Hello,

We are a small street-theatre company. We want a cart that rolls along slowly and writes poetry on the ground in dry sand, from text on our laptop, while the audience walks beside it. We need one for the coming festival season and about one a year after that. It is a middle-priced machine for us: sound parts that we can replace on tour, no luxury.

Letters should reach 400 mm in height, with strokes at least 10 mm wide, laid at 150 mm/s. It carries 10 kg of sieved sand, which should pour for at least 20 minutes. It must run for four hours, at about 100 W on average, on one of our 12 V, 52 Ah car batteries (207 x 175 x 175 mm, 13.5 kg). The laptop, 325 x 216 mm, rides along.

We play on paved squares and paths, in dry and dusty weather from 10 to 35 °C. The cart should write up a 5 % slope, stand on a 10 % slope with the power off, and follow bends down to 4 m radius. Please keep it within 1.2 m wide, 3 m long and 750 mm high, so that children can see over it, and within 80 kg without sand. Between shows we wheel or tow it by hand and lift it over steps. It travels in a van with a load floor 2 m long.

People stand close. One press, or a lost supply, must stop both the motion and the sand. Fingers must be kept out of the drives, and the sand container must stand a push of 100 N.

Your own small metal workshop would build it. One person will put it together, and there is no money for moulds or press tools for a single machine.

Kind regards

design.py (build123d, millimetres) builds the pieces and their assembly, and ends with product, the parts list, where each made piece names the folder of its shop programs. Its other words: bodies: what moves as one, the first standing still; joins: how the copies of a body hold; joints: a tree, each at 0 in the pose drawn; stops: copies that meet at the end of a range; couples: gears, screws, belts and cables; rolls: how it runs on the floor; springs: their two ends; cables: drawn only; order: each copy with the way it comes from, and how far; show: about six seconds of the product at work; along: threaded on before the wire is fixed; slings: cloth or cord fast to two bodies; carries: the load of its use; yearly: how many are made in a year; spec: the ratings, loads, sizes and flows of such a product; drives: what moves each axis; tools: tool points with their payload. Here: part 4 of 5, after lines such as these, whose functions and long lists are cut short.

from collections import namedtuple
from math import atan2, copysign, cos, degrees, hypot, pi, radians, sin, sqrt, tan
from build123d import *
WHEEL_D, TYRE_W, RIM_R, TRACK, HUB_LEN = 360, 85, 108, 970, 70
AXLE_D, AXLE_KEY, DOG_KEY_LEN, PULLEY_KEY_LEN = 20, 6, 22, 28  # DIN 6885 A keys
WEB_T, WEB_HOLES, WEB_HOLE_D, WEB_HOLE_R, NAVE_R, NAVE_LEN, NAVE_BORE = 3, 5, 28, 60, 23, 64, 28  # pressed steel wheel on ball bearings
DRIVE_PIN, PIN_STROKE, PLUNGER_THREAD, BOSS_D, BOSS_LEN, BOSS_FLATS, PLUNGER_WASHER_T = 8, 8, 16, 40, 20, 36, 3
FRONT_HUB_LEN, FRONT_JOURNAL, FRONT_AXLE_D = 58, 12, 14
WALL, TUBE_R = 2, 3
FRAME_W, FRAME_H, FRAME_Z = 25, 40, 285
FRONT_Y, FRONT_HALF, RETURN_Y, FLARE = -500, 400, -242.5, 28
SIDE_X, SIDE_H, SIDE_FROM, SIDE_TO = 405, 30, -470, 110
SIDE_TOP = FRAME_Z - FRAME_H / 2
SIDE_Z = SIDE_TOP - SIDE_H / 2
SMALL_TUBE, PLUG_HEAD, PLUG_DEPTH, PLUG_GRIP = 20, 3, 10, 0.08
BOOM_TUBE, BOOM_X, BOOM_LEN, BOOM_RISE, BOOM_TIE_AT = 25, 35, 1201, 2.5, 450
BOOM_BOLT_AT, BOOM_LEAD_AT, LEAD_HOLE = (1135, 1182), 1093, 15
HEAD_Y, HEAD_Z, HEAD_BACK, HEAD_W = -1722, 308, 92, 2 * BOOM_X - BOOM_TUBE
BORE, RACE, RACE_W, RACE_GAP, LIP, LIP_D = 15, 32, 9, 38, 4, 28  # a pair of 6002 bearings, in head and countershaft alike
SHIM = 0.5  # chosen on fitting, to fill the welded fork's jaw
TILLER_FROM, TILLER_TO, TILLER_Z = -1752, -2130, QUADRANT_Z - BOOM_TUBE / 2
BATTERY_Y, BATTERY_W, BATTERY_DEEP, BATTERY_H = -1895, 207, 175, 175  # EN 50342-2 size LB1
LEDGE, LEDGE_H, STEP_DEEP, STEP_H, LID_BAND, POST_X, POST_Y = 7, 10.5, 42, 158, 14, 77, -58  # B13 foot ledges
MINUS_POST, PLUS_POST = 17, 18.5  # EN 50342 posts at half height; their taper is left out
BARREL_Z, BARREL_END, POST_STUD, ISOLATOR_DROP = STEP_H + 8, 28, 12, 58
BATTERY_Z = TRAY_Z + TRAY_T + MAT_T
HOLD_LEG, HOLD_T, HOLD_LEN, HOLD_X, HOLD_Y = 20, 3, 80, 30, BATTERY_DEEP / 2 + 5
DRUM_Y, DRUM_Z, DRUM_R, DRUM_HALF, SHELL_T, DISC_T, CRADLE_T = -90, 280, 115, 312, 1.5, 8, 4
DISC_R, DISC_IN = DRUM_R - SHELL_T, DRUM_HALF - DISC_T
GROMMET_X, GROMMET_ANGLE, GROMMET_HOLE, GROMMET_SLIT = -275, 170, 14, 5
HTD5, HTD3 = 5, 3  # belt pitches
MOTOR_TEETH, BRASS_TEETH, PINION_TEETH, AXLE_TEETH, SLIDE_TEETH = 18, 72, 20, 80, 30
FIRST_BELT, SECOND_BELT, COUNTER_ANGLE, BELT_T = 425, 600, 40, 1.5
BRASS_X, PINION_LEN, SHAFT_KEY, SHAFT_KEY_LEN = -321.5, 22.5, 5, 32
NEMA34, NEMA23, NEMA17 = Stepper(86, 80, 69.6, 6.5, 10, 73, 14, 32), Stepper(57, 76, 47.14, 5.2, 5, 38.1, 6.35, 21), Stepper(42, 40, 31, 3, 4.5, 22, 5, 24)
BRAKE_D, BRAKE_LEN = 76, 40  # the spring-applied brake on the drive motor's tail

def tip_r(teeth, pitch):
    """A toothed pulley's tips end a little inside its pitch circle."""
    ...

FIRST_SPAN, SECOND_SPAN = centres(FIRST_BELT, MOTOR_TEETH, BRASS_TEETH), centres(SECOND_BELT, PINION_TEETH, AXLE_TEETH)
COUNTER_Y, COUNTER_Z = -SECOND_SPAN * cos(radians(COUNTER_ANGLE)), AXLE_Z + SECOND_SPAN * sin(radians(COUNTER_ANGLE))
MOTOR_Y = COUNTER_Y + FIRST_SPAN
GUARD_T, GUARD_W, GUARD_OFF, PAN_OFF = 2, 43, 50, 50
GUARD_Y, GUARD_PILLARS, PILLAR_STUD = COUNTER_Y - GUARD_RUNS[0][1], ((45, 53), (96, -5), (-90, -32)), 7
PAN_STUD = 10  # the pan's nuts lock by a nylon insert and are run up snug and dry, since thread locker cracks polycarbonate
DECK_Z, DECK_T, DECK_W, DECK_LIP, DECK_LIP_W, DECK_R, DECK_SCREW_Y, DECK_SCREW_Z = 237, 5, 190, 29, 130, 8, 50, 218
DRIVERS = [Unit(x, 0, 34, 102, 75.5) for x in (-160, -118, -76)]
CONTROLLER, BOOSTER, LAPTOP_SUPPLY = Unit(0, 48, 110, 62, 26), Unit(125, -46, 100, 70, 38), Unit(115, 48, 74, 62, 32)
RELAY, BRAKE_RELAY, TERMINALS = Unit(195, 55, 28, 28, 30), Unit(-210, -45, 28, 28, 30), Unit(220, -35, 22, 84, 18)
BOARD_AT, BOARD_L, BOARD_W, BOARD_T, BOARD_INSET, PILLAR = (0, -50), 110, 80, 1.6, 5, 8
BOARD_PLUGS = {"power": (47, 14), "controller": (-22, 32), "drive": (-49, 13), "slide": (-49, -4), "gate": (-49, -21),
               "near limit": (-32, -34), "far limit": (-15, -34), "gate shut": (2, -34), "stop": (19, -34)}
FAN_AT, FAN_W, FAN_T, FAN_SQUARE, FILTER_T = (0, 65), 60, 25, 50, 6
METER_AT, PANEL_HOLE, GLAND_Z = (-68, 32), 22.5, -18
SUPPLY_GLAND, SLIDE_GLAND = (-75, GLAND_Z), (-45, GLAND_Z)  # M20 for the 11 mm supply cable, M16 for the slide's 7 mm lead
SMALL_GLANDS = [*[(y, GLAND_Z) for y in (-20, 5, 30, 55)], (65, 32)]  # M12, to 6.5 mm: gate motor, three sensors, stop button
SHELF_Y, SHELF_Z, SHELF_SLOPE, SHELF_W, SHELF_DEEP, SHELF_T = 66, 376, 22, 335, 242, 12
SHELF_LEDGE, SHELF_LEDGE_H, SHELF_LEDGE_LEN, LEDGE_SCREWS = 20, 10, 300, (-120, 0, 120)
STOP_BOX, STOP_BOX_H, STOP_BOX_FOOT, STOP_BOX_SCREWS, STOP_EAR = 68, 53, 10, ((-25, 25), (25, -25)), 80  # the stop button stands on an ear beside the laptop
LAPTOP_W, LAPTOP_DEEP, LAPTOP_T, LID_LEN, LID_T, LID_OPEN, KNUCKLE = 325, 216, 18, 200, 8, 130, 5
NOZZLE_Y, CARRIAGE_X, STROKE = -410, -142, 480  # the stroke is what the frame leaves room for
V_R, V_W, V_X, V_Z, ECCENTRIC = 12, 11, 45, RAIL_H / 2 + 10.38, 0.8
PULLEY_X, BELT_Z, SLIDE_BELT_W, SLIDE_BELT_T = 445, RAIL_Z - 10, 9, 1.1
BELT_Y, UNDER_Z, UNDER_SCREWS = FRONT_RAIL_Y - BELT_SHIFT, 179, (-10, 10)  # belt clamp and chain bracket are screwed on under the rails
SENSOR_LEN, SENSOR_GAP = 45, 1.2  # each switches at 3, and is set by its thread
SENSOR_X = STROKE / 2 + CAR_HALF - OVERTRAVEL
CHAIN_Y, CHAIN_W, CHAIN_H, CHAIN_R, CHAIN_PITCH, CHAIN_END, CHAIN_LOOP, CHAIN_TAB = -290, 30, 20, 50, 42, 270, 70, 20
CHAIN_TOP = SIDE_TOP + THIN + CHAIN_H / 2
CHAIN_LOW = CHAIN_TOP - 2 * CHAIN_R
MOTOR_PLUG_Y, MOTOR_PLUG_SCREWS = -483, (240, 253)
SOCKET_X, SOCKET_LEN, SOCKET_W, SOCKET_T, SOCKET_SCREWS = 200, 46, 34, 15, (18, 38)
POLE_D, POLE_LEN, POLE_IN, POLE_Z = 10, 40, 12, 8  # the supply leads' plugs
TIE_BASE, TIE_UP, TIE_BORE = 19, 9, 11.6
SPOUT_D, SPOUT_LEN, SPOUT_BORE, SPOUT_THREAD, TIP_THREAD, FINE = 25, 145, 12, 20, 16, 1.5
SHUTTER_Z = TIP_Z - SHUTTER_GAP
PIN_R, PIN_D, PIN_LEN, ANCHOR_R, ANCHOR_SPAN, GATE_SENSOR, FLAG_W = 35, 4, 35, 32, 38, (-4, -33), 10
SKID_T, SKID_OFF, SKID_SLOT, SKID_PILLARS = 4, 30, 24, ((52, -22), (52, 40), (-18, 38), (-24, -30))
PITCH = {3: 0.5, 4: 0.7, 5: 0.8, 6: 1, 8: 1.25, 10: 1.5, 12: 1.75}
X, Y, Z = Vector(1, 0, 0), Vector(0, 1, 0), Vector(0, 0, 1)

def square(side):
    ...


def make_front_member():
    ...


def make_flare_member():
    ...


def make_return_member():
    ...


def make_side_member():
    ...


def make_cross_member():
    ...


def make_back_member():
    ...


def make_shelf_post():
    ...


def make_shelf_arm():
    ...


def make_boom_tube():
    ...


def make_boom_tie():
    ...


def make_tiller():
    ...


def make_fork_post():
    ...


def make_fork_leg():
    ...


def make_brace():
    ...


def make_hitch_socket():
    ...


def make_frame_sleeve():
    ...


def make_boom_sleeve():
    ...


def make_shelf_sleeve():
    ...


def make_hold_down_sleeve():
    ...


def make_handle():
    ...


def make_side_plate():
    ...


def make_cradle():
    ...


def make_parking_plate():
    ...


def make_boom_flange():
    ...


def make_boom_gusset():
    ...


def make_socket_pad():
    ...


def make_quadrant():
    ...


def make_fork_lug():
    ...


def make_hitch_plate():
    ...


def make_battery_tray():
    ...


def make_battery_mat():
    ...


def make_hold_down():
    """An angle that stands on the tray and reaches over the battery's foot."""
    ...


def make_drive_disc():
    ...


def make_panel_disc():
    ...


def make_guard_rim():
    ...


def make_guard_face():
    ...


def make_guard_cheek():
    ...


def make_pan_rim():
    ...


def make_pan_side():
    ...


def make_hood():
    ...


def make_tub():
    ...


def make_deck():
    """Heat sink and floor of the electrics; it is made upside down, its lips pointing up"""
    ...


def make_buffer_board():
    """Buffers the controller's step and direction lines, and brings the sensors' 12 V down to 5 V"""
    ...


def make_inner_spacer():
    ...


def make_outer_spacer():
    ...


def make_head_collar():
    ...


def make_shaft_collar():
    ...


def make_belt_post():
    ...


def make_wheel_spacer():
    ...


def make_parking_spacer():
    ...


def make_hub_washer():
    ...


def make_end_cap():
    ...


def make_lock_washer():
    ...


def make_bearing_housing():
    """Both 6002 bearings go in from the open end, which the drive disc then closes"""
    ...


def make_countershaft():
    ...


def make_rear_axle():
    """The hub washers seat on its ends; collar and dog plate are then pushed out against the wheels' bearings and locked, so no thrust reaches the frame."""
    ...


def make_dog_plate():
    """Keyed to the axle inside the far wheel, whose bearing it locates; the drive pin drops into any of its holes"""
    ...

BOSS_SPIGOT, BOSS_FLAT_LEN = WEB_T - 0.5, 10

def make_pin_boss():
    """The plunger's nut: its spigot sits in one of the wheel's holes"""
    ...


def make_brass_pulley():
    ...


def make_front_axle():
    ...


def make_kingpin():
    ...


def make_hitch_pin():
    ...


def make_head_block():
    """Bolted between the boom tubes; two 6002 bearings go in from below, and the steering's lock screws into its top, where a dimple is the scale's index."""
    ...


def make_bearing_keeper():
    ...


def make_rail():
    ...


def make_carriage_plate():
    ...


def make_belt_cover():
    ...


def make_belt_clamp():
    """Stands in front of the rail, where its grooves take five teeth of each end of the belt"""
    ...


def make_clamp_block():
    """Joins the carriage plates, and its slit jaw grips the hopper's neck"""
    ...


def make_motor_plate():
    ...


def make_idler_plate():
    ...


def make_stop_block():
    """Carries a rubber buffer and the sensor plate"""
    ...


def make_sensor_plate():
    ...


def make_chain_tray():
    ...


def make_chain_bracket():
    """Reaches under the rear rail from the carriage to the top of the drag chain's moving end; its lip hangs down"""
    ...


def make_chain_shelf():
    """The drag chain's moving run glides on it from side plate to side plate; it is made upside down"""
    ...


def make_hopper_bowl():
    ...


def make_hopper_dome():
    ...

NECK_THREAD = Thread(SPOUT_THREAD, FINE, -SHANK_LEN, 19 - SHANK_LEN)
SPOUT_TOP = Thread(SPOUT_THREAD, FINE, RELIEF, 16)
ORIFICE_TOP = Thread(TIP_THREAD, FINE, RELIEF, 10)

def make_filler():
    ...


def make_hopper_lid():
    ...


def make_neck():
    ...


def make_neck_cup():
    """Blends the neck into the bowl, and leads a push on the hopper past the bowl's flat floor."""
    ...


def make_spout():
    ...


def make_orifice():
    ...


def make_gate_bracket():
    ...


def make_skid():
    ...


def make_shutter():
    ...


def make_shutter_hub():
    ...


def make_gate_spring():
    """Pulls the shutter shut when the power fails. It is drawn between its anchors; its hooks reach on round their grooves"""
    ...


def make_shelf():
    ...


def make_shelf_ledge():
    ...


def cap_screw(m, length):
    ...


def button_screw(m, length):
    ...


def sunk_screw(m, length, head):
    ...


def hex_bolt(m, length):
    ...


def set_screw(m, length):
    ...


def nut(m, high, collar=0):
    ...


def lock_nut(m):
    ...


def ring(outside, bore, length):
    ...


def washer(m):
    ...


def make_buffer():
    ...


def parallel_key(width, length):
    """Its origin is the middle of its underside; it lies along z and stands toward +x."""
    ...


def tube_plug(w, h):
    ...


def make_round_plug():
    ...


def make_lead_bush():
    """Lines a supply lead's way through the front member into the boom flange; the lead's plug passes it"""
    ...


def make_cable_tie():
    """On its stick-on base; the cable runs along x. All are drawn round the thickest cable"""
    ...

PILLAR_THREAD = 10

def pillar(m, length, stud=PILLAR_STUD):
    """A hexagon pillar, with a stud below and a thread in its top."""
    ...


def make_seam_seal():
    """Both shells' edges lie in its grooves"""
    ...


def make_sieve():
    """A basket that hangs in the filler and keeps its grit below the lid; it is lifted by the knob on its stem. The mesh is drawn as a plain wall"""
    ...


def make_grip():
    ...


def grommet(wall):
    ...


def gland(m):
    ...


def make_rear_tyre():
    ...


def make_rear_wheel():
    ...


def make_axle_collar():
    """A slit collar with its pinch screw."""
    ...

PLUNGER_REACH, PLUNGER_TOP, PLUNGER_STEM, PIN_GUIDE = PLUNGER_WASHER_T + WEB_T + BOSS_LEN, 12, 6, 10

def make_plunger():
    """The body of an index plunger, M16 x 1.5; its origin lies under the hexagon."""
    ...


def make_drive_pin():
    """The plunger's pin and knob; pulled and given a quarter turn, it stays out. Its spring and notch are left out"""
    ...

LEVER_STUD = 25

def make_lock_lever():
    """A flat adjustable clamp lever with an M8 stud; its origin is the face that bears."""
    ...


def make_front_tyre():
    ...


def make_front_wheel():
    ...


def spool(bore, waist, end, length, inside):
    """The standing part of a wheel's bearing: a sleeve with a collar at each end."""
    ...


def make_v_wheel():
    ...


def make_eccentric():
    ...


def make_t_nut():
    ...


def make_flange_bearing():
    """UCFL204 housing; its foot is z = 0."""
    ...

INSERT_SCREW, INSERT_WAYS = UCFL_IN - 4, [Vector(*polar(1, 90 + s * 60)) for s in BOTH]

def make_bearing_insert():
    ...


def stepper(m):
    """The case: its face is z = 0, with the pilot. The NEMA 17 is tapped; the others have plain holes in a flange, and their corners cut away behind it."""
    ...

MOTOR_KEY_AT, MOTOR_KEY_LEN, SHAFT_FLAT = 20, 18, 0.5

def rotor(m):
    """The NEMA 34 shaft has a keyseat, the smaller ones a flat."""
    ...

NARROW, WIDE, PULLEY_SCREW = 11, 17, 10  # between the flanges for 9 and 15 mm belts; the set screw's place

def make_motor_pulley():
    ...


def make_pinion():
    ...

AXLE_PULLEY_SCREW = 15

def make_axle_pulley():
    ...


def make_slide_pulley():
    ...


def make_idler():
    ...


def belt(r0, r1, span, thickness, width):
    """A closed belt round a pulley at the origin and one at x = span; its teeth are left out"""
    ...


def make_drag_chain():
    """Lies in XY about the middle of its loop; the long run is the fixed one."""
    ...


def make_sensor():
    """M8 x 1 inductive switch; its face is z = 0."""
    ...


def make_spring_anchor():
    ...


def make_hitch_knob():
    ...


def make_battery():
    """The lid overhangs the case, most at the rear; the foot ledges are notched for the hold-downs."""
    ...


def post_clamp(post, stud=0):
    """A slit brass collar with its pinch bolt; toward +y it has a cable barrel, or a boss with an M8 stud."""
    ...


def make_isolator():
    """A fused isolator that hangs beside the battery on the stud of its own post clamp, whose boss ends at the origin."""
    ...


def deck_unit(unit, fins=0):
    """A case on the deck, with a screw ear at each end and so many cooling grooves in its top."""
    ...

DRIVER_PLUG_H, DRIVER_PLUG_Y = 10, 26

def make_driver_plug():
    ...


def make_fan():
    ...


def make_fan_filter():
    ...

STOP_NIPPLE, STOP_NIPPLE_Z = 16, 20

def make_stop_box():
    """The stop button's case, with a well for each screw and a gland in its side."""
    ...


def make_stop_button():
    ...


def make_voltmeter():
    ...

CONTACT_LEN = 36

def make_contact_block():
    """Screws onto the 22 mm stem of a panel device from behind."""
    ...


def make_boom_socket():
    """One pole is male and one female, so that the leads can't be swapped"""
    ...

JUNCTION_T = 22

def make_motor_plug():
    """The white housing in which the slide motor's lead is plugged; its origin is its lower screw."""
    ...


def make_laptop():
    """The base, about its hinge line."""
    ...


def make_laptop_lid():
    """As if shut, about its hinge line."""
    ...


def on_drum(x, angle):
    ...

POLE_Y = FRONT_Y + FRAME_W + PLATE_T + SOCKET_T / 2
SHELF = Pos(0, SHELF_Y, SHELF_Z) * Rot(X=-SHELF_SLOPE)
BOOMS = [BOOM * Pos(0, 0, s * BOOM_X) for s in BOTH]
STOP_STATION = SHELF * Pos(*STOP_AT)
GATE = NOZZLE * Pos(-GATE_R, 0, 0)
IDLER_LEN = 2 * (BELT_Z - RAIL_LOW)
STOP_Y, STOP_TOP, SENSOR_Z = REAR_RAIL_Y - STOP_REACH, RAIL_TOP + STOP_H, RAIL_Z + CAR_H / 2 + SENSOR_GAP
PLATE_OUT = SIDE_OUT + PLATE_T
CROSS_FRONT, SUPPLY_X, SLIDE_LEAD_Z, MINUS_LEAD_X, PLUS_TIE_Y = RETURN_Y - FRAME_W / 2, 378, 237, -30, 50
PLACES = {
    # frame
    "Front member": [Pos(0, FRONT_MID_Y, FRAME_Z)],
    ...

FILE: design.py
STANDARD = {
    "Side bolt": "ISO4762 M6x40", "Side nut": "ISO7040 M6", "Insert screw": "ISO4026 M6x5", "Bearing bolt": "ISO4017 M10x30", "Bearing nut": "ISO7040 M10",
    "Axle pulley screw": "ISO4026 M6x8", "Hub bolt": "ISO4017 M8x20", "Shell screw": "ISO7380 M4x8", "Cradle screw": "ISO4017 M6x12", "Cradle washer": "ISO7089 M6",
    "Deck screw": "ISO7380 M5x12", "Guard screw": "ISO4017 M5x10", "Keeper screw": "ISO7380 M5x10", "Drive motor washer": "ISO7089 M6",
    "Drive motor screw": "ISO4017 M6x30", "Drive motor nut": "ISO7040 M6", "Motor pulley screw": "ISO4026 M4x5", "Housing screw": "ISO4762 M5x16",
    "End screw": "ISO7380 M6x12", "Unit screw": "ISO7380 M4x8", "Board screw": "ISO4762 M3x14", "Fan screw": "ISO4762 M4x45", "Fan nut": "ISO10511 M4",
    "Slide gland": "GLAND M16", "Gland": "GLAND M12", "Socket screw": "ISO7380 M4x20", "Motor plug screw": "ISO4762 M4x16", "Shelf bolt": "ISO10642 M5x40",
    "Shelf nut": "ISO7040 M5", "Ledge screw": "WOOD 3x20", "Rail screw": "ISO7380 M5x16", "Mount washer": "ISO7089 M5", "Mount screw": "ISO4762 M5x12",
    "Slide motor screw": "ISO4762 M5x12", "Slide motor washer": "ISO7089 M5", "Slide pulley screw": "ISO4026 M4x6", "Stop screw": "ISO4762 M5x40", "Buffer": "FOOT 10x3",
    "Chain screw": "ISO7380 M4x10", "Chain nut": "ISO10511 M4", "Wheel bolt": "ISO4762 M5x35", "Wheel washer": "ISO7089 M5", "Wheel nut": "ISO7040 M5", "Block screw": "ISO7380 M5x16",
    "Pinch screw": "ISO4762 M6x40", "Belt screw": "ISO7380 M3x8", "Bracket screw": "ISO7380 M4x8", "Gate bracket screw": "ISO4026 M5x8",
    "Gate motor screw": "ISO4762 M3x14", "Gate pin": "ISO2338 4x35", "Shutter screw": "ISO4026 M3x6", "Anchor nut": "ISO4032 M3", "Flange bolt": "ISO4762 M6x45",
    "Sensor nut": "ISO4035 M8x1", "Flange nut": "ISO7040 M6", "Head bolt": "ISO4762 M8x110", "Head washer": "ISO7089 M8", "Head nut": "ISO7040 M8",
    "Kingpin washer": "ISO7089 M12", "Kingpin nut": "ISO7040 M12", "Lock bolt washer": "ISO7089 M8", "Hold-down bolt": "ISO4762 M5x30",
    "Hold-down nut": "ISO7040 M5", "Dog screw": "ISO4026 M6x8", "Pan nut": "ISO7040 M5", "Pan screw": "ISO7380 M5x12", "Stop box screw": "ISO4762 M4x30",
    "Stop box washer": "ISO7089 M4", "Stop box nut": "ISO10511 M4", "Motor plate screw": "ISO4762 M5x14", "Chain shelf screw": "ISO7380 M4x16", "Chain shelf nut": "ISO10511 M4",
    "Post screw": "ISO4762 M4x40", "Skid screw": "ISO10642 M4x12", "Parking screw": "ISO10642 M5x45",
}


def placed(piece, name):
    return [at * piece for at in PLACES[name]]


if __name__ == "__main__":
    assembly = Compound(children=[
        *placed(make_front_member(), "Front member"),  # Front member
        *placed(make_flare_member(), "Flare member"),  # Flare member
        *placed(make_return_member(), "Return member"),  # Return member
        *placed(make_side_member(), "Side member"),  # Side member
        *placed(make_cross_member(), "Cross member"),  # Cross member
        *placed(make_back_member(), "Back member"),  # Back member
        *placed(make_handle(), "Handle"),  # Handle
        *placed(make_cradle(), "Cradle"),  # Cradle
        *placed(make_socket_pad(), "Socket pad"),  # Socket pad
        *placed(make_shelf_post(), "Shelf post"),  # Shelf post
        *placed(make_shelf_arm(), "Shelf arm"),  # Shelf arm
        *placed(make_frame_sleeve(), "Frame sleeve"),  # Frame sleeve
        *placed(make_shelf_sleeve(), "Shelf sleeve"),  # Shelf sleeve
        *placed(make_round_plug(), "Round plug"),  # Round plug
        *placed(make_grip(), "Grip"),  # Grip
        *placed(tube_plug(FRAME_W, FRAME_H), "Return plug"),  # Return plug
        *placed(tube_plug(FRAME_W, SIDE_H), "Side plug"),  # Side plug
        *placed(tube_plug(FRAME_W, FRAME_W), "Square plug"),  # Square plug
        *placed(tube_plug(SMALL_TUBE, SMALL_TUBE), "Small plug"),  # Small plug
        *placed(make_side_plate(), "Side plate"),  # Side plate
        *placed(cap_screw(6, 40), "Side bolt"),  # Side bolt
        *placed(lock_nut(6), "Side nut"),  # Side nut
        *placed(make_rear_axle(), "Rear axle"),  # Rear axle
        *placed(make_flange_bearing(), "Flange bearing"),  # Flange bearing
        *placed(make_bearing_insert(), "Bearing insert"),  # Bearing insert
        *placed(set_screw(6, 5), "Insert screw"),  # Insert screw
        *placed(hex_bolt(10, 30), "Bearing bolt"),  # Bearing bolt
        *placed(lock_nut(10), "Bearing nut"),  # Bearing nut
        *placed(parallel_key(AXLE_KEY, DOG_KEY_LEN), "Dog key"),  # Dog key
        *placed(parallel_key(AXLE_KEY, PULLEY_KEY_LEN), "Pulley key"),  # Pulley key
        *placed(make_axle_pulley(), "Axle pulley"),  # Axle pulley
        *placed(set_screw(6, 8), "Axle pulley screw"),  # Axle pulley screw
        *placed(make_axle_collar(), "Axle collar"),  # Axle collar
        *placed(make_dog_plate(), "Dog plate"),  # Dog plate
        *placed(set_screw(6, 8), "Dog screw"),  # Dog screw
        *placed(make_rear_wheel(), "Rear wheel"),  # Rear wheel
        *placed(make_rear_tyre(), "Rear tyre"),  # Rear tyre
        *placed(spool(AXLE_D + 0.1, NAVE_BORE, 32, HUB_LEN, NAVE_LEN), "Rear hub sleeve"),  # Rear hub sleeve
        *placed(make_pin_boss(), "Pin boss"),  # Pin boss
        *placed(ring(50, 17, PLUNGER_WASHER_T), "Plunger washer"),  # Plunger washer
        *placed(make_plunger(), "Plunger"),  # Plunger
        *placed(make_drive_pin(), "Drive pin"),  # Drive pin
        *placed(make_parking_plate(), "Parking plate"),  # Parking plate
        *placed(make_parking_spacer(), "Parking spacer"),  # Parking spacer
        *placed(sunk_screw(5, 45, 11.2), "Parking screw"),  # Parking screw
        *placed(make_hub_washer(), "Hub washer"),  # Hub washer
        *placed(hex_bolt(8, 20), "Hub bolt"),  # Hub bolt
        *placed(make_drive_disc(), "Drive disc"),  # Drive disc
        *placed(make_panel_disc(), "Panel disc"),  # Panel disc
        *placed(make_hood(), "Hood"),  # Hood
        *placed(make_tub(), "Tub"),  # Tub
        *placed(make_seam_seal(), "Seam seal"),  # Seam seal
        *placed(button_screw(4, 8), "Shell screw"),  # Shell screw
        *placed(grommet(SHELL_T + 0.3), "Hood grommet"),  # Hood grommet
        *placed(washer(6), "Cradle washer"),  # Cradle washer
        *placed(hex_bolt(6, 12), "Cradle screw"),  # Cradle screw
        *placed(make_deck(), "Deck"),  # Deck
        *placed(button_screw(5, 12), "Deck screw"),  # Deck screw
        *placed(stepper(NEMA34), "Drive motor"),  # Drive motor
        *placed(rotor(NEMA34), "Drive rotor"),  # Drive rotor
        *placed(washer(6), "Drive motor washer"),  # Drive motor washer
        *placed(hex_bolt(6, 30), "Drive motor screw"),  # Drive motor screw
        *placed(lock_nut(6), "Drive motor nut"),  # Drive motor nut
        *placed(parallel_key(SHAFT_KEY, MOTOR_KEY_LEN), "Motor key"),  # Motor key
        *placed(make_motor_pulley(), "Motor pulley"),  # Motor pulley
        *placed(set_screw(4, 5), "Motor pulley screw"),  # Motor pulley screw
        *placed(make_bearing_housing(), "Bearing housing"),  # Bearing housing
        *placed(cap_screw(5, 16), "Housing screw"),  # Housing screw
        *placed(ring(RACE, 20.5, RACE_W), "Outer ring"),  # Outer ring
        *placed(ring(20.4, BORE, RACE_W), "Inner ring"),  # Inner ring
        *placed(make_outer_spacer(), "Outer spacer"),  # Outer spacer

        *placed(make_inner_spacer(), "Inner spacer"),  # Inner spacer
        *placed(make_countershaft(), "Countershaft"),  # Countershaft
        *placed(make_shaft_collar(), "Shaft collar"),  # Shaft collar
        *placed(parallel_key(SHAFT_KEY, SHAFT_KEY_LEN), "Shaft key"),  # Shaft key
        *placed(make_brass_pulley(), "Brass pulley"),  # Brass pulley
        *placed(make_pinion(), "Pinion"),  # Pinion
        *placed(make_end_cap(), "End cap"),  # End cap
        *placed(button_screw(6, 12), "End screw"),  # End screw
        *placed(belt(tip_r(MOTOR_TEETH, HTD5), tip_r(BRASS_TEETH, HTD5), FIRST_SPAN, BELT_T, 9), "First belt"),  # First belt
        *placed(belt(tip_r(PINION_TEETH, HTD5), tip_r(AXLE_TEETH, HTD5), SECOND_SPAN, BELT_T, 15), "Second belt"),  # Second belt
        *placed(pillar(5, GUARD_OFF), "Guard pillar"),  # Guard pillar
        *placed(make_guard_rim(), "Guard rim"),  # Guard rim
        *placed(make_guard_face(), "Guard face"),  # Guard face
        *placed(make_guard_cheek(), "Guard cheek"),  # Guard cheek
        *placed(hex_bolt(5, 10), "Guard screw"),  # Guard screw
        *placed(make_pan_rim(), "Pan rim"),  # Pan rim
        *placed(make_pan_side(), "Pan side"),  # Pan side
        *placed(pillar(5, PAN_OFF, PAN_STUD), "Pan pillar"),  # Pan pillar
        *placed(lock_nut(5), "Pan nut"),  # Pan nut
        *placed(button_screw(5, 12), "Pan screw"),  # Pan screw
        *placed(deck_unit(DRIVERS[0]), "Driver"),  # Driver
        *placed(make_driver_plug(), "Driver plug"),  # Driver plug
        *placed(deck_unit(CONTROLLER), "Controller"),  # Controller
        *placed(deck_unit(BOOSTER, 4), "Motor converter"),  # Motor converter
        *placed(deck_unit(LAPTOP_SUPPLY, 4), "Laptop converter"),  # Laptop converter
        *placed(deck_unit(RELAY), "Relay"),  # Relay
        *placed(deck_unit(BRAKE_RELAY), "Brake relay"),  # Brake relay
        *placed(deck_unit(TERMINALS), "Fuse block"),  # Fuse block
        *placed(button_screw(4, 8), "Unit screw"),  # Unit screw
        *placed(ring(6, 3.2, PILLAR), "Board pillar"),  # Board pillar
        *placed(make_buffer_board(), "Buffer board"),  # Buffer board
        *placed(cap_screw(3, 14), "Board screw"),  # Board screw
        *placed(make_fan(), "Fan"),  # Fan
        *placed(make_fan_filter(), "Fan filter"),  # Fan filter
        *placed(cap_screw(4, 45), "Fan screw"),  # Fan screw
        *placed(lock_nut(4), "Fan nut"),  # Fan nut
        *placed(make_voltmeter(), "Voltmeter"),  # Voltmeter
        *placed(make_contact_block(), "Contact block"),  # Contact block
        *placed(gland(20), "Supply gland"),  # Supply gland
        *placed(gland(16), "Slide gland"),  # Slide gland
        *placed(gland(12), "Gland"),  # Gland
        *placed(make_boom_socket(), "Boom socket"),  # Boom socket
        *placed(button_screw(4, 20), "Socket screw"),  # Socket screw
        *placed(ring(POLE_D, 0, POLE_LEN), "Plus plug"),  # Plus plug
        *placed(ring(POLE_D, 0, POLE_LEN), "Minus plug"),  # Minus plug
        *placed(make_cable_tie(), "Cable tie"),  # Cable tie
        *placed(make_motor_plug(), "Motor plug"),  # Motor plug
        *placed(cap_screw(4, 16), "Motor plug screw"),  # Motor plug screw
        *placed(make_shelf(), "Shelf"),  # Shelf
        *placed(sunk_screw(5, 40, 11.2), "Shelf bolt"),  # Shelf bolt
        *placed(lock_nut(5), "Shelf nut"),  # Shelf nut
        *placed(make_shelf_ledge(), "Shelf ledge"),  # Shelf ledge
        *placed(sunk_screw(3, 20, 6), "Ledge screw"),  # Ledge screw
        *placed(make_stop_box(), "Stop box"),  # Stop box
        *placed(make_stop_button(), "Stop button"),  # Stop button
        *placed(cap_screw(4, 30), "Stop box screw"),  # Stop box screw
        *placed(washer(4), "Stop box washer"),  # Stop box washer
        *placed(lock_nut(4), "Stop box nut"),  # Stop box nut
        *placed(make_laptop(), "Laptop"),  # Laptop
        *placed(make_laptop_lid(), "Laptop lid"),  # Laptop lid
        *placed(make_rail(), "Front rail"),  # Front rail
        *placed(make_rail(), "Rear rail"),  # Rear rail
        *placed(button_screw(5, 16), "Rail screw"),  # Rail screw
        *placed(make_t_nut(), "T-nut"),  # T-nut
        *placed(make_motor_plate(), "Motor plate"),  # Motor plate
        *placed(make_idler_plate(), "Idler plate"),  # Idler plate
        *placed(washer(5), "Mount washer"),  # Mount washer
        *placed(cap_screw(5, 12), "Mount screw"),  # Mount screw
        *placed(cap_screw(5, 14), "Motor plate screw"),  # Motor plate screw
        *placed(stepper(NEMA23), "Slide motor"),  # Slide motor
        *placed(rotor(NEMA23), "Slide rotor"),  # Slide rotor
        *placed(washer(5), "Slide motor washer"),  # Slide motor washer
        *placed(cap_screw(5, 12), "Slide motor screw"),  # Slide motor screw
        *placed(make_slide_pulley(), "Slide pulley"),  # Slide pulley
        *placed(set_screw(4, 6), "Slide pulley screw"),  # Slide pulley screw
        *placed(make_idler(), "Idler"),  # Idler
        *placed(spool(5.05, 8, 11, IDLER_LEN, NARROW + 2), "Idler sleeve"),  # Idler sleeve
        *placed(belt(tip_r(SLIDE_TEETH, HTD3), tip_r(SLIDE_TEETH, HTD3), 2 * PULLEY_X, SLIDE_BELT_T, SLIDE_BELT_W), "Slide belt"),  # Slide belt
        *placed(make_stop_block(), "Stop block"),  # Stop block
        *placed(make_sensor_plate(), "Sensor plate"),  # Sensor plate
        *placed(cap_screw(5, 40), "Stop screw"),  # Stop screw
        *placed(make_buffer(), "Buffer"),  # Buffer
        *placed(make_sensor(), "Sensor"),  # Sensor
        *placed(nut(8, 4), "Sensor nut"),  # Sensor nut
        *placed(make_chain_tray(), "Chain tray"),  # Chain tray
        *placed(make_drag_chain(), "Drag chain"),  # Drag chain
        *placed(button_screw(4, 10), "Chain screw"),  # Chain screw
        *placed(lock_nut(4), "Chain nut"),  # Chain nut
        *placed(make_chain_shelf(), "Chain shelf"),  # Chain shelf
        *placed(button_screw(4, 16), "Chain shelf screw"),  # Chain shelf screw
        *placed(lock_nut(4), "Chain shelf nut"),  # Chain shelf nut
        *placed(make_carriage_plate(), "Carriage plate"),  # Carriage plate
        *placed(make_v_wheel(), "V-wheel"),  # V-wheel
        *placed(spool(5.05, 8, 11, V_W, 8), "V-wheel sleeve"),  # V-wheel sleeve
        *placed(make_wheel_spacer(), "Wheel spacer"),  # Wheel spacer
        *placed(make_eccentric(), "Eccentric"),  # Eccentric
        *placed(cap_screw(5, 35), "Wheel bolt"),  # Wheel bolt
        *placed(washer(5), "Wheel washer"),  # Wheel washer
        *placed(lock_nut(5), "Wheel nut"),  # Wheel nut
        *placed(make_clamp_block(), "Clamp block"),  # Clamp block
        *placed(button_screw(5, 16), "Block screw"),  # Block screw
        *placed(cap_screw(6, 40), "Pinch screw"),  # Pinch screw
        *placed(make_belt_post(), "Belt post"),  # Belt post
        *placed(cap_screw(4, 40), "Post screw"),  # Post screw
        *placed(make_belt_clamp(), "Belt clamp"),  # Belt clamp
        *placed(make_belt_cover(), "Belt cover"),  # Belt cover
        *placed(button_screw(3, 8), "Belt screw"),  # Belt screw
        *placed(make_chain_bracket(), "Chain bracket"),  # Chain bracket
        *placed(button_screw(4, 8), "Bracket screw"),  # Bracket screw
        *placed(make_neck(), "Neck"),  # Neck
        *placed(make_neck_cup(), "Neck cup"),  # Neck cup
        *placed(make_hopper_bowl(), "Hopper bowl"),  # Hopper bowl
        *placed(make_hopper_dome(), "Hopper dome"),  # Hopper dome
        *placed(make_filler(), "Filler"),  # Filler
        *placed(make_sieve(), "Sieve"),  # Sieve
        *placed(make_hopper_lid(), "Hopper lid"),  # Hopper lid
        *placed(make_spout(), "Spout"),  # Spout
        *placed(make_orifice(), "Orifice"),  # Orifice
        *placed(make_gate_bracket(), "Gate bracket"),  # Gate bracket
        *placed(set_screw(5, 8), "Gate bracket screw"),  # Gate bracket screw
        *placed(stepper(NEMA17), "Gate motor"),  # Gate motor
        *placed(rotor(NEMA17), "Gate rotor"),  # Gate rotor
        *placed(cap_screw(3, 14), "Gate motor screw"),  # Gate motor screw
        *placed(ring(PIN_D, 0, PIN_LEN), "Gate pin"),  # Gate pin
        *placed(make_shutter(), "Shutter"),  # Shutter
        *placed(make_shutter_hub(), "Shutter hub"),  # Shutter hub
        *placed(set_screw(3, 6), "Shutter screw"),  # Shutter screw
        *placed(make_spring_anchor(), "Spring anchor"),  # Spring anchor
        *placed(nut(3, 2.4), "Anchor nut"),  # Anchor nut
        *placed(make_gate_spring(), "Gate spring"),  # Gate spring
        *placed(pillar(4, SKID_OFF), "Skid pillar"),  # Skid pillar
        *placed(make_skid(), "Skid"),  # Skid
        *placed(sunk_screw(4, 12, 8.96), "Skid screw"),  # Skid screw
        *placed(make_boom_flange(), "Boom flange"),  # Boom flange
        *placed(make_boom_tube(), "Boom tube"),  # Boom tube
        *placed(make_boom_tie(), "Boom tie"),  # Boom tie
        *placed(make_boom_gusset(), "Boom gusset"),  # Boom gusset
        *placed(make_boom_sleeve(), "Boom sleeve"),  # Boom sleeve
        *placed(make_lead_bush(), "Lead bush"),  # Lead bush
        *placed(grommet(WALL), "Boom grommet"),  # Boom grommet
        *placed(cap_screw(6, 45), "Flange bolt"),  # Flange bolt
        *placed(lock_nut(6), "Flange nut"),  # Flange nut
        *placed(make_head_block(), "Head block"),  # Head block
        *placed(washer(8), "Head washer"),  # Head washer
        *placed(cap_screw(8, 110), "Head bolt"),  # Head bolt
        *placed(lock_nut(8), "Head nut"),  # Head nut
        *placed(make_bearing_keeper(), "Bearing keeper"),  # Bearing keeper
        *placed(button_screw(5, 10), "Keeper screw"),  # Keeper screw
        *placed(ring(21, BORE + 0.1, SHIM), "Head shim"),  # Head shim
        *placed(make_head_collar(), "Head collar"),  # Head collar
        *placed(make_kingpin(), "Kingpin"),  # Kingpin
        *placed(washer(12), "Kingpin washer"),  # Kingpin washer
        *placed(lock_nut(12), "Kingpin nut"),  # Kingpin nut
        *placed(make_lock_washer(), "Lock washer"),  # Lock washer
        *placed(washer(8), "Lock bolt washer"),  # Lock bolt washer
        *placed(make_lock_lever(), "Lock lever"),  # Lock lever
        *placed(make_quadrant(), "Quadrant"),  # Quadrant
        *placed(make_fork_lug(), "Fork lug"),  # Fork lug
        *placed(make_fork_post(), "Fork post"),  # Fork post
        *placed(make_tiller(), "Tiller"),  # Tiller
        *placed(make_fork_leg(), "Fork leg"),  # Fork leg
        *placed(make_brace(), "Brace"),  # Brace
        *placed(make_front_axle(), "Front axle"),  # Front axle
        *placed(make_hitch_socket(), "Hitch socket"),  # Hitch socket
        *placed(make_hitch_plate(), "Hitch plate"),  # Hitch plate
        *placed(make_hitch_pin(), "Hitch pin"),  # Hitch pin
        *placed(make_hitch_knob(), "Hitch knob"),  # Hitch knob
        *placed(make_front_wheel(), "Front wheel"),  # Front wheel
        *placed(make_front_tyre(), "Front tyre"),  # Front tyre
        *placed(spool(FRONT_JOURNAL, 18, 24, FRONT_HUB_LEN, 52), "Front hub sleeve"),  # Front hub sleeve
        *placed(make_battery_tray(), "Battery tray"),  # Battery tray
        *placed(make_battery_mat(), "Battery mat"),  # Battery mat
        *placed(make_battery(), "Battery"),  # Battery
        *placed(make_hold_down(), "Hold-down"),  # Hold-down
        *placed(make_hold_down_sleeve(), "Hold-down sleeve"),  # Hold-down sleeve
        *placed(cap_screw(5, 30), "Hold-down bolt"),  # Hold-down bolt
        *placed(lock_nut(5), "Hold-down nut"),  # Hold-down nut
        *placed(post_clamp(MINUS_POST), "Minus clamp"),  # Minus clamp
        *placed(post_clamp(PLUS_POST, POST_STUD), "Plus clamp"),  # Plus clamp
        *placed(make_isolator(), "Isolator"),  # Isolator
    ])


# ======== The product
def copies(*names):
    return [f"{name}-{k + 1}" for name in names for k in range(len(PLACES[name]))]


def some(name, *numbers):
    return [f"{name}-{k}" for k in numbers]


def where(name, k=1, at=(0, 0, 0)):
    return list((PLACES[name][k - 1] * Pos(*at)).position)


def made(material, finish, *names, **more):
    return {name: {"folder": name.lower().replace(" ", "_").replace("-", "_"), "material": material, "finish": finish, **more} for name in names}


def bought(what, finish, *names, **more):
    return {name: {"bought": what, **({"finish": finish} if finish else {}), **more} for name in names}


def thread(male, d, pitch, z0, z1, at=(0, 0)):
    return {"male": male, "d": d, "pitch": pitch, "from": [*at, z0], "to": [*at, z1]}


def cross_thread(d, r0, r1, z, way=X):
    return {"male": False, "d": d, "pitch": PITCH[d], "from": list(way * r0 + Z * z), "to": list(way * r1 + Z * z)}


def pairs(first, second, kind):
    return [[a, b, kind] for a, b in zip(first, second)]


def put(names, way=None, travel=60):
    return {"put": names} if way is None else {"put": names, "from": list(way), "travel": travel}


def axial(names, travel=50):
    """Each copy comes in along its own z, as a screw or nut does; those that point alike share a step."""
    steps = {}
    for copy in names:
        name, _, k = copy.rpartition("-")
        way = PLACES[name][int(k) - 1].z_axis.direction
        steps.setdefault(tuple(round(v, 6) for v in way), []).append(copy)
    return [put(together, way, travel) for way, together in steps.items()]


def group(name, *steps):
    return {"group": name, "steps": [s for step in steps for s in (step if isinstance(step, list) else [step])]}


def run(body, d, *corners):
    """A cable's way on one body: straight between the corners, each rounded to a radius of more than three diameters."""
    corners = [Vector(c) for c in corners]
    ways = [(b - a).normalized() for a, b in zip(corners, corners[1:])]
    points = [(corners[0], ways[0])]
    for corner, a, b in zip(corners[1:], ways, ways[1:]):
        back = 3.2 * d * tan(radians(a.get_angle(b)) / 2)
        points += [(corner - a * back, a), (corner + b * back, b)]
    return [[body, list(at), list(way)] for at, way in (*points, (corners[-1], ways[-1]))]


def curve(body, start, end, *points):
    """A cable that hangs in a smooth curve through the points; start and end are its directions there."""
    points = [Vector(p) for p in points]
    ways = [Vector(start), *[(b - m).normalized() + (m - a).normalized() for a, m, b in zip(points, points[1:], points[2:])], Vector(end)]
    return [[body, list(at), list(way.normalized())] for at, way in zip(points, ways)]


def lead(d, colour, through):
    return {"d": d, "finish": f"{colour} plastic", "through": through}


def cable(d, colour, *corners):
    return lead(d, colour, run("frame", d, *corners))


def wire(d, colour, start, end, high):
    """From the top of one unit in the drum, over the others, to the top of the next."""
    return cable(d, colour, start, (*start[:2], high), (*end[:2], high), end)


def top(unit, x=0, y=0):
    return unit.x + x, DRUM_Y + unit.y + y, DECK_Z + unit.high


def driver_plug(k, side, y=0):
    return DRIVERS[k].x, DRUM_Y + side * DRIVER_PLUG_Y + y, DECK_Z + DRIVERS[k].high + DRIVER_PLUG_H


def board_plug(name):
    return BOARD_AT[0] + BOARD_PLUGS[name][0], DRUM_Y + BOARD_AT[1] + BOARD_PLUGS[name][1], DECK_Z + PILLAR + BOARD_T


GLAND_LINE = DRUM_Z + GLAND_Z


def through_gland(at, end, high, out):
    """From a plug in the drum out through a gland, to a corner at x = out."""
    y = DRUM_Y + at[0]
    return [end, (*end[:2], high), (205, y, high), (262, y, GLAND_LINE), (out, y, GLAND_LINE)]


def on_battery(*points):
    return [(x, BATTERY_Y + y, BATTERY_Z + z) for x, y, z in points]


def under_head(side):
    """Round the fork lug to a point close to the steering axis, where a lead needs least slack."""
    return (side * 54, 124, -50), (side * 53, 146, -92), (side * 30, HEAD_Y - BATTERY_Y + 8, -104)


def boom_lead(side):
    """From the steering's slack loop up into a boom tube, along it, through the front member and to its plug."""
    tube, rear, z = BOOMS[side > 0], FRONT_Y + FRAME_W, FRAME_Z + side * POLE_Z
    inside = [(tube * Pos(*at)).position for at in ((BOOM_LEAD_AT, 18, 0), (BOOM_LEAD_AT, -4, 0), (BOOM_LEAD_AT - 60, 0, 0), (20, 0, 0))]
    return run("frame", SUPPLY_D, *inside, (side * BOOM_X, rear + 20, FRAME_Z), (90, rear + 20, z), (125, POLE_Y, z), (SOCKET_X + POLE_IN - POLE_LEN, POLE_Y, z))


def chain_lead(d, gland_at, end, high, out, across, drop, *tail):
    """From the drum through the drag chain, off its shelf and down to the gate."""
    y, loop = CHAIN_Y + across, CARRIAGE_X - CHAIN_LOOP
    fixed = run("frame", d, *through_gland(gland_at, end, high, out), (out, DRUM_Y + gland_at[0] - 40, CHAIN_TOP + 13), (out, y, CHAIN_TOP), (0, y, CHAIN_TOP))
    bend = [["carriage", [loop + CHAIN_R * cos(radians(a)), y, CHAIN_TOP - CHAIN_R + CHAIN_R * sin(radians(a))], [-sin(radians(a)), 0, cos(radians(a))]] for a in (90, 135, 180, 225)]
    corners = [(drop[0], y - NOZZLE_Y, CHAIN_LOW), (*drop, CHAIN_LOW), (*drop, tail[0][2]), *tail]
    moving = run("carriage", d, (loop, y, CHAIN_LOW), *[(GATE * Pos(*at)).position for at in corners])
    return lead(d, "black", fixed + bend + moving)


def laptop_lead(shift, *inside):
    """From the laptop's back over the hood, and in through the grommet."""
    start, mouth = SHELF * Pos(-140 + shift, SHELF_DEEP - SHELF_LEDGE - LAPTOP_DEEP, 5), on_drum(GROMMET_X + shift / 3, GROMMET_ANGLE)
    over = [(-200 + shift, -60, 402), (-235 + shift, -140, 396), (-262 + shift, -205, 350)]
    return cable(4, "black", start.position, (start * Pos(0, -30, 0)).position, *over, (mouth * Pos(0, 0, 26)).position, (mouth * Pos(0, 0, -24)).position, *inside)


def panel_lead(colour, x, y, z, across, along):
    """From the back of a device on the panel disc to the fuse block."""
    end = top(TERMINALS, across, along)
    return cable(3, colour, (x, DRUM_Y + y, DRUM_Z + z), (TERMINALS.x + 40, DRUM_Y + y, DRUM_Z + z), (*end[:2], 280), end)


SUPPLY_D, POLES = 5, ((-4, "red"), (4, "black"))
MAIN_D, MOTOR_LEAD_D, GATE_LEAD_D = 11, 7, 6  # sheathed 2 x 4 mm2; shielded 4 x 0.75 mm2; drag-chain grade 4 x 0.34 mm2
SENSOR_TAIL = SENSOR_Z + SENSOR_LEN
SENSOR_LINE = SENSOR_TAIL + 14
PANEL_BACK, STOP_LEAD_Y, STOP_LEAD_Z = DISC_IN - CONTACT_LEN, DRUM_Y + SMALL_GLANDS[4][0], DRUM_Z + SMALL_GLANDS[4][1]
BRAKE_TOP = (NEMA34.length + BRAKE_LEN / 2 - DISC_IN, MOTOR_Y, COUNTER_Z + BRAKE_D / 2)
SLIDE_LEAD_X, LIMIT_LEAD_Y, MINUS_LEAD_Y = PLATE_OUT + TIE_UP, CROSS_FRONT - TIE_UP, HOLD_Y + HOLD_LEG / 2 + TIE_UP
PLUS_TIE = [(BOOM_TUBE / 2 + TIE_UP, PLUS_TIE_Y + y, TILLER_Z - BATTERY_Z) for y in (-14, 0, 14)]

# Supply rails
#   12 V, 52 Ah battery -> isolator with 25 A fuse -> 2 x 4 mm2 in the boom -> two plugs (50 A) -> fuse block in the drum
#   36 V, 5 A: fuse block (20 A) -> relay (40 A) -> motor converter -> the three drivers, each by a grey twin lead of 1.5 mm2
#   12 V, 1 A, behind the relay: motor converter's input -> brake relay -> the drive motor's brake, which is released only while it has current
#   19 V, 5 A: fuse block (10 A) -> laptop converter -> laptop; the laptop's USB feeds and instructs the controller
#   12 V, 0.5 A: fuse block (2 A) -> buffer board (makes 5 V; feeds the sensors), fan, voltmeter, stop button
# Loads and inputs
#   drive motor 4 A and slide motor 2.8 A: drivers 1 and 2 (4 A rms, 5.6 A peak), shielded 4 x 0.75 mm2; gate motor 1.5 A: driver 3, shielded 4 x 0.34 mm2
#   step, direction and enable: controller -> ribbon -> buffer board -> each driver; driver 1's brake output works the brake relay
#   near and far limit, gate shut: inductive switches, 3 x 0.14 mm2, to the board's optocouplers; the gate's leads run in the drag chain
#   stop button: in series with the relay's coil, so it cuts the 36 V, the brake falls in and the spring shuts the gate; the fourth optocoupler tells the controller
#   the brake holds 178 N at the tyre, a slope of 20 %; before the cart is wheeled or towed the drive pin is pulled, so that the motor generates nothing
# A lead with several cores, and the ribbon, are each drawn as one round cable without its small end plugs
CABLES = [
    lead(SUPPLY_D, "red", curve("fork", -Z, Y, *on_battery((POST_X + BARREL_END + 14, POST_Y - 12, BARREL_Z - ISOLATOR_DROP), (100, -108, 40), (52, -122, -14), (28, -95, -52), (26, -30, -42), *PLUS_TIE, (30, 96, -36), *under_head(1)))
         + boom_lead(1)),
    lead(SUPPLY_D, "black", run("fork", SUPPLY_D, *on_battery((BARREL_END - POST_X, POST_Y, BARREL_Z), (-22, POST_Y, BARREL_Z), (-22, -36, 183), (-22, 94, 179), (MINUS_LEAD_X, MINUS_LEAD_Y, 60), (MINUS_LEAD_X, MINUS_LEAD_Y, 0)))
         + curve("fork", -Z, Y, *on_battery((MINUS_LEAD_X, MINUS_LEAD_Y, -10), *under_head(-1))) + boom_lead(-1)),
    cable(MAIN_D, "black", (SOCKET_X + SOCKET_LEN, POLE_Y, FRAME_Z), (345, POLE_Y, FRAME_Z), (345, -345, FRAME_Z), *[(SUPPLY_X, y, SIDE_TOP + TIE_UP) for y in (-280, -220)], (SUPPLY_X, DRUM_Y + SUPPLY_GLAND[0], GLAND_LINE),
          (280, DRUM_Y + SUPPLY_GLAND[0], GLAND_LINE), (252, -158, 247), (TERMINALS.x + TERMINALS.wide / 2, -158, 247)),
    cable(MOTOR_LEAD_D, "black", *through_gland(SLIDE_GLAND, driver_plug(1, 1, 8), 350, 362), (362, -200, 296), (360, -292, 293), (SLIDE_LEAD_X, -292, 286), *[(SLIDE_LEAD_X, y, SLIDE_LEAD_Z) for y in (-350, MOTOR_PLUG_Y + 12)]),
    cable(5, "black", (PLATE_OUT + JUNCTION_T, MOTOR_PLUG_Y + 4, 240), (478, MOTOR_PLUG_Y + 4, 240), (484, -430, 200), (470, -412, 135), (PULLEY_X, -412, 115), (PULLEY_X, BELT_Y + NEMA23.frame / 2, 115)),
    chain_lead(GATE_LEAD_D, SMALL_GLANDS[0], driver_plug(2, 1, 8), 343, 354, -5, (106, 76), (0, 76, 100), (0, NEMA17.frame / 2, 100)),
    chain_lead(3, SMALL_GLANDS[1], board_plug("gate shut"), 328, 346, 5, (116, 84), (GATE_SENSOR[0], 84, 130), (*GATE_SENSOR, 130), (*GATE_SENSOR, SHUTTER_Z + SENSOR_GAP + SENSOR_LEN)),
    cable(3, "black", *through_gland(SMALL_GLANDS[2], board_plug("near limit"), 333, 345), (337, -90, 300), (330, LIMIT_LEAD_Y, 290), (330, LIMIT_LEAD_Y, SIDE_Z), (-360, LIMIT_LEAD_Y, SIDE_Z),
          (-345, -330, SENSOR_LINE), (-SENSOR_X, STOP_Y, SENSOR_LINE), (-SENSOR_X, STOP_Y, SENSOR_TAIL)),
    cable(3, "black", *through_gland(SMALL_GLANDS[3], board_plug("far limit"), 304, 353), (353, -75, 305), (345, -260, 305), (SENSOR_X, STOP_Y, SENSOR_LINE), (SENSOR_X, STOP_Y, SENSOR_TAIL)),
    cable(5, "black", *[(STOP_STATION * Pos(STOP_BOX / 2 + STOP_NIPPLE + x, 0, STOP_NIPPLE_Z)).position for x in (0, 40)], (355, 30, 330), (355, STOP_LEAD_Y, STOP_LEAD_Z),
          (top(RELAY, 4)[0], STOP_LEAD_Y, STOP_LEAD_Z), (top(RELAY, 4)[0], STOP_LEAD_Y, top(RELAY)[2])),
    cable(MOTOR_LEAD_D, "black", driver_plug(0, 1, 8), (*driver_plug(0, 1, 8)[:2], 358), (-240, MOTOR_Y, 358), (-240, MOTOR_Y, COUNTER_Z + NEMA34.frame / 2)),
    laptop_lead(-6.5, (-215, -160, 292), (-41, -170, 298), (CONTROLLER.x - 35, DRUM_Y + CONTROLLER.y, 290), top(CONTROLLER, -35)),
    laptop_lead(6.5, (-215, -172, 308), (60, -166, 308), (LAPTOP_SUPPLY.x - 20, DRUM_Y + LAPTOP_SUPPLY.y, 308), top(LAPTOP_SUPPLY, -20)),
    wire(5, "red", top(TERMINALS, 0, 36), top(RELAY, 6), 288),
    wire(5, "red", top(RELAY, -3), top(BOOSTER, 40), 296),
    wire(5, "black", top(TERMINALS, 0, -22), top(BOOSTER, 40, -17.5), 296),
    *[wire(3, colour, top(TERMINALS, x, 26), top(LAPTOP_SUPPLY, 25, x), 290) for x, colour in POLES],
    *[wire(5, "grey", top(BOOSTER, -40, 8 - 17 * k), driver_plug(k, 1, -8), 362 - 6 * k) for k in range(3)],
    wire(4, "grey", top(TERMINALS, 0, -34), board_plug("power"), 282),
    wire(3, "grey", top(CONTROLLER, -22, -20), board_plug("controller"), 280),
    *[wire(3, "grey", board_plug(axis), driver_plug(k, -1), 346 - 4 * k) for k, axis in enumerate(("drive", "slide", "gate"))],
    wire(3, "grey", top(RELAY, -9, -10), board_plug("stop"), 287),
    wire(3, "black", top(RELAY, -8, 10), top(TERMINALS, -8, -17), 311),
    wire(3, "red", top(TERMINALS, -7, 4), top(RELAY, 10, 10), 295),
    wire(3, "grey", top(BOOSTER, 25, -14), top(BRAKE_RELAY, 8, -10), 318),
    wire(3, "grey", driver_plug(0, -1, 10), top(BRAKE_RELAY, 8, 8), 338),
    wire(3, "grey", top(BRAKE_RELAY, -6, 8), BRAKE_TOP, 342),
    *[panel_lead(colour, x, y + across, z, across, to) for x, (y, z), to in ((PANEL_BACK, METER_AT, -10), (DISC_IN - FAN_T, FAN_AT, 14)) for across, colour in POLES],
]

STEEL, ALLOY, SHEET, BLACK = "mild steel S235", "aluminium 6061-T6", "aluminium 5052-H32", "black paint"
BIG_MOTOR, SLIDE_STEPPER, GATE_STEPPER = "NEMA 34 stepper motor 2.8 N m 4 A with 12 V spring-applied brake 2 N m", "NEMA 23 stepper motor 1.9 N m 2.8 A, shaft 6.35 x 21", "NEMA 17 stepper motor 0.4 N m 1.5 A"
REAR_WHEEL, PRAM_WHEEL, UCFL = "pneumatic wheel 3.00-8, steel rim, ball bearings, 20 mm bore", "14 inch spoked pram wheel with ball bearings", "UCFL204 sealed flange ball bearing unit"
V_WHEEL, IDLER_UNIT, DRIVER = "acetal V-wheel with two sealed 625 bearings", "HTD 3M idler pulley, 30 teeth, with ball bearings", "stepper driver 20-50 V 5.6 A peak with brake output and plug-in terminals"
POST_SWITCH, SUPPLY_PLUGS = "battery post clamp with isolator switch and 25 A fuse, 12 V", "polarised battery connector 50 A: a socket and two single-pole plugs"
INDEX_PLUNGER, STOP_UNIT = "index plunger M16 x 1.5 with rest position, 8 mm pin", "latching emergency stop button in its enclosure, with cable gland"
PIECES = {
    **made(STEEL, BLACK, "Front member", "Flare member", "Return member", "Side member", "Cross member", "Back member", "Handle", "Cradle", "Shelf post", "Shelf arm", "Frame sleeve", "Shelf sleeve",
           "Boom sleeve", "Boom gusset", "Boom flange", "Boom tube",
           "Boom tie", "Quadrant", "Fork lug", "Fork post", "Tiller", "Fork leg", "Brace", "Front axle", "Hitch socket", "Hitch plate", "Battery tray", "Chain tray", "Chain bracket",
           "Socket pad"),
    **made(ALLOY, "aluminium", "Side plate", "Drive disc", "Panel disc", "Bearing housing", "Outer spacer", "Wheel spacer", "Motor plate", "Stop block", "Sensor plate", "Clamp block",
           "Gate bracket", "Filler", "Neck cup", "Hopper lid"),
    **made(ALLOY, "aluminium", "Neck", threads=[thread(False, *NECK_THREAD)]),
    **made(ALLOY, "black anodised", "Carriage plate", "Head block", "Bearing keeper", "Idler plate", "Dog plate", "Parking plate", "Parking spacer", "Belt post", "Skid"),
    **made(ALLOY, "black anodised", "Pin boss", threads=[thread(False, PLUNGER_THREAD, FINE, BOSS_SPIGOT, -BOSS_LEN)]),
    **made(ALLOY, "black anodised", "Spout", threads=[thread(True, *SPOUT_TOP), thread(False, TIP_THREAD, FINE, -SPOUT_LEN, 13 - SPOUT_LEN)]),
    **made("aluminium 6063-T6", "aluminium", "Front rail", folder="rail"),
    **made("aluminium 6063-T6", "black anodised", "Rear rail", folder="rail"),
    **made("aluminium 6063-T6", "black anodised", "Hold-down"),
    **made(SHEET, "aluminium", "Hood", "Tub", "Deck", "Hopper bowl", "Hopper dome"),
    **made(SHEET, "black anodised", "Chain shelf"),
    **made("steel C45", "zinc steel", "Rear axle", "Countershaft", "Kingpin"),
    **made("free-cutting steel 11SMnPb30", "zinc steel", "Inner spacer", "Head collar", "Shaft collar", "Hub washer", "Hitch pin"),
    **made(STEEL, "zinc steel", "Hold-down sleeve"),
    **made("free-cutting steel 11SMnPb30", "blackened steel", "End cap"),
    **made("stainless steel 304", "stainless steel", "Shutter", "Shutter hub", "Belt clamp", "Belt cover", "Gate spring"),
    **made("stainless steel 303", "stainless steel", "Orifice", threads=[thread(True, *ORIFICE_TOP)]),
    **made("brass C360", "brass", "Brass pulley"),
    **made("phenolic laminate", "dark brown plastic", "Lock washer"),
    **made("foam", "black rubber", "Battery mat"),  # closed-cell EPDM
    **made("PC", "clear", "Guard rim", "Guard face", "Guard cheek", "Pan rim", "Pan side"),
    **made("plywood", "birch", "Shelf"),
    **made("beech", "beech", "Shelf ledge"),
    **made("FR4", "green plastic", "Buffer board"),
    **{name: {"bought": standard} for name, standard in STANDARD.items()},
    **bought("BEARING 6002", None, "Outer ring", "Inner ring"),  # sealed, 2RS
    **bought("shim ring DIN 988 15 x 21 x 0.5", "steel", "Head shim", material="spring steel"),
    **{name: {"bought": f"hexagon pillar M{m} x {length}, male and female, {stud} mm stud", "finish": "zinc steel", "material": STEEL,
              "threads": [thread(True, m, PITCH[m], 0, -stud), thread(False, m, PITCH[m], length, length - PILLAR_THREAD)]}
       for name, m, length, stud in (("Guard pillar", 5, GUARD_OFF, PILLAR_STUD), ("Pan pillar", 5, PAN_OFF, PAN_STUD), ("Skid pillar", 4, SKID_OFF, PILLAR_STUD))},
    **bought("EPDM H-profile for 1.5 mm sheet, cut to length", "#a8aaac rubber", "Seam seal", material="rubber EPDM"),
    **bought("cable gland M20 x 1.5 for 6 to 12 mm", "black plastic", "Supply gland", material="PA6", threads=[thread(True, 20, FINE, 0, -8)]),
    **bought("strainer basket 76 mm with knob, 1 mm mesh", "stainless steel", "Sieve", material="stainless steel 304", grams=25),
    **bought("flat adjustable clamp lever M8 x 25, 78 long", "black paint", "Lock lever", material="zinc", grams=110, threads=[thread(True, 8, PITCH[8], 0, -LEVER_STUD)]),
    **bought("slit clamp collar 20 x 40 x 15 with its screw", "blackened steel", "Axle collar", material="steel C45"),
    **bought("large washer ISO 7093 M16, 17 x 50 x 3", "zinc steel", "Plunger washer", material=STEEL),
    **bought(INDEX_PLUNGER, "blackened steel", "Plunger", material="steel C45", threads=[thread(True, PLUNGER_THREAD, FINE, 0, -PLUNGER_REACH)]),
    **bought(INDEX_PLUNGER, "blackened steel", "Drive pin", material="hardened shaft steel", grams=35),
    **bought("cable tie on a self-adhesive base 19 x 19", "black plastic", "Cable tie", material="PA6", grams=1),
    **bought("handle grip for 25 mm tube", "black rubber", "Grip", material="rubber", grams=45),
    **{name: {"bought": f"ribbed plug for {size} box tube", "finish": "black plastic", "material": "LDPE", "grams": 4}
       for name, size in (("Return plug", "40 x 25"), ("Side plug", "30 x 25"), ("Square plug", "25 x 25"), ("Small plug", "20 x 20"))},
    **bought("ribbed plug for 25 mm round tube", "black plastic", "Round plug", material="LDPE", grams=3),
    **bought("ribbed nylon cable bush 15 x 12.5 x 35", "black plastic", "Lead bush", material="PA6", grams=1),
    **bought("split grommet for a 14 mm hole", "black rubber", "Hood grommet", "Boom grommet", material="rubber", grams=1),
    **bought(UCFL, "dark grey paint", "Flange bearing", material="cast iron", grams=300),
    **bought(UCFL, "steel", "Bearing insert", material="bearing steel 100Cr6", grams=160, threads=[cross_thread(6, 15, 10, INSERT_SCREW, way) for way in INSERT_WAYS]),
    **{name: {"bought": f"parallel key DIN 6885 A {size}", "finish": "steel", "material": "steel C45"}
       for name, size in (("Dog key", "6 x 6 x 22"), ("Pulley key", "6 x 6 x 28"), ("Motor key", "5 x 5 x 18"), ("Shaft key", "5 x 5 x 32"))},
    **bought(REAR_WHEEL, "black paint", "Rear wheel", material=STEEL, grams=1150),
    **bought(REAR_WHEEL, "steel", "Rear hub sleeve", material="bearing steel 100Cr6", grams=140),

    **bought(REAR_WHEEL, "black rubber", "Rear tyre", material="rubber", grams=1300),
    **bought(PRAM_WHEEL, "black paint", "Front wheel", material=STEEL, grams=560),
    **bought(PRAM_WHEEL, "#7a705a rubber", "Front tyre", material="rubber", grams=330),
    **bought(PRAM_WHEEL, "zinc steel", "Front hub sleeve", material="steel C45", grams=70),
    **bought(BIG_MOTOR, "black paint", "Drive motor", grams=2350),
    **bought(BIG_MOTOR, "steel", "Drive rotor", grams=600),
    **bought(SLIDE_STEPPER, "black paint", "Slide motor", grams=800),
    **bought(SLIDE_STEPPER, "steel", "Slide rotor", grams=250),
    **bought(GATE_STEPPER, "dark grey paint", "Gate motor", grams=220, threads=[thread(False, 3, PITCH[3], 0, -NEMA17.flange, at) for at in square(NEMA17.square)]),
    **bought(GATE_STEPPER, "steel", "Gate rotor", grams=60),
    **bought("HTD 5M pulley, 18 teeth, 14 mm keyed bore", "aluminium", "Motor pulley", material=ALLOY, threads=[cross_thread(4, 14, 9.3, -PULLEY_SCREW)]),
    **bought("GT3 5MGT pulley, 20 teeth, 15 mm keyed bore", "zinc steel", "Pinion", material="steel C45"),
    **bought("GT3 5MGT pulley, 80 teeth, 20 mm keyed bore", "aluminium", "Axle pulley", material=ALLOY, threads=[cross_thread(6, 20.5, 12.8, AXLE_PULLEY_SCREW)]),
    **bought("HTD 3M pulley, 30 teeth, 6.35 mm bore", "aluminium", "Slide pulley", material=ALLOY, threads=[cross_thread(4, 9.5, 3.2, -PULLEY_SCREW)]),
    **bought(IDLER_UNIT, "black anodised", "Idler", material=ALLOY),
    **bought(IDLER_UNIT, "steel", "Idler sleeve", material="bearing steel 100Cr6"),
    **bought("toothed belt HTD 425-5M-9", "black rubber", "First belt", material="rubber CR", grams=15),
    **bought("toothed belt GT3 600-5MGT-15", "black rubber", "Second belt", material="rubber CR", grams=35),
    **bought("toothed belt HTD 3M-9, open length", "black rubber", "Slide belt", material="rubber CR", grams=42),  # its ends meet in the belt clamp, but it is drawn closed
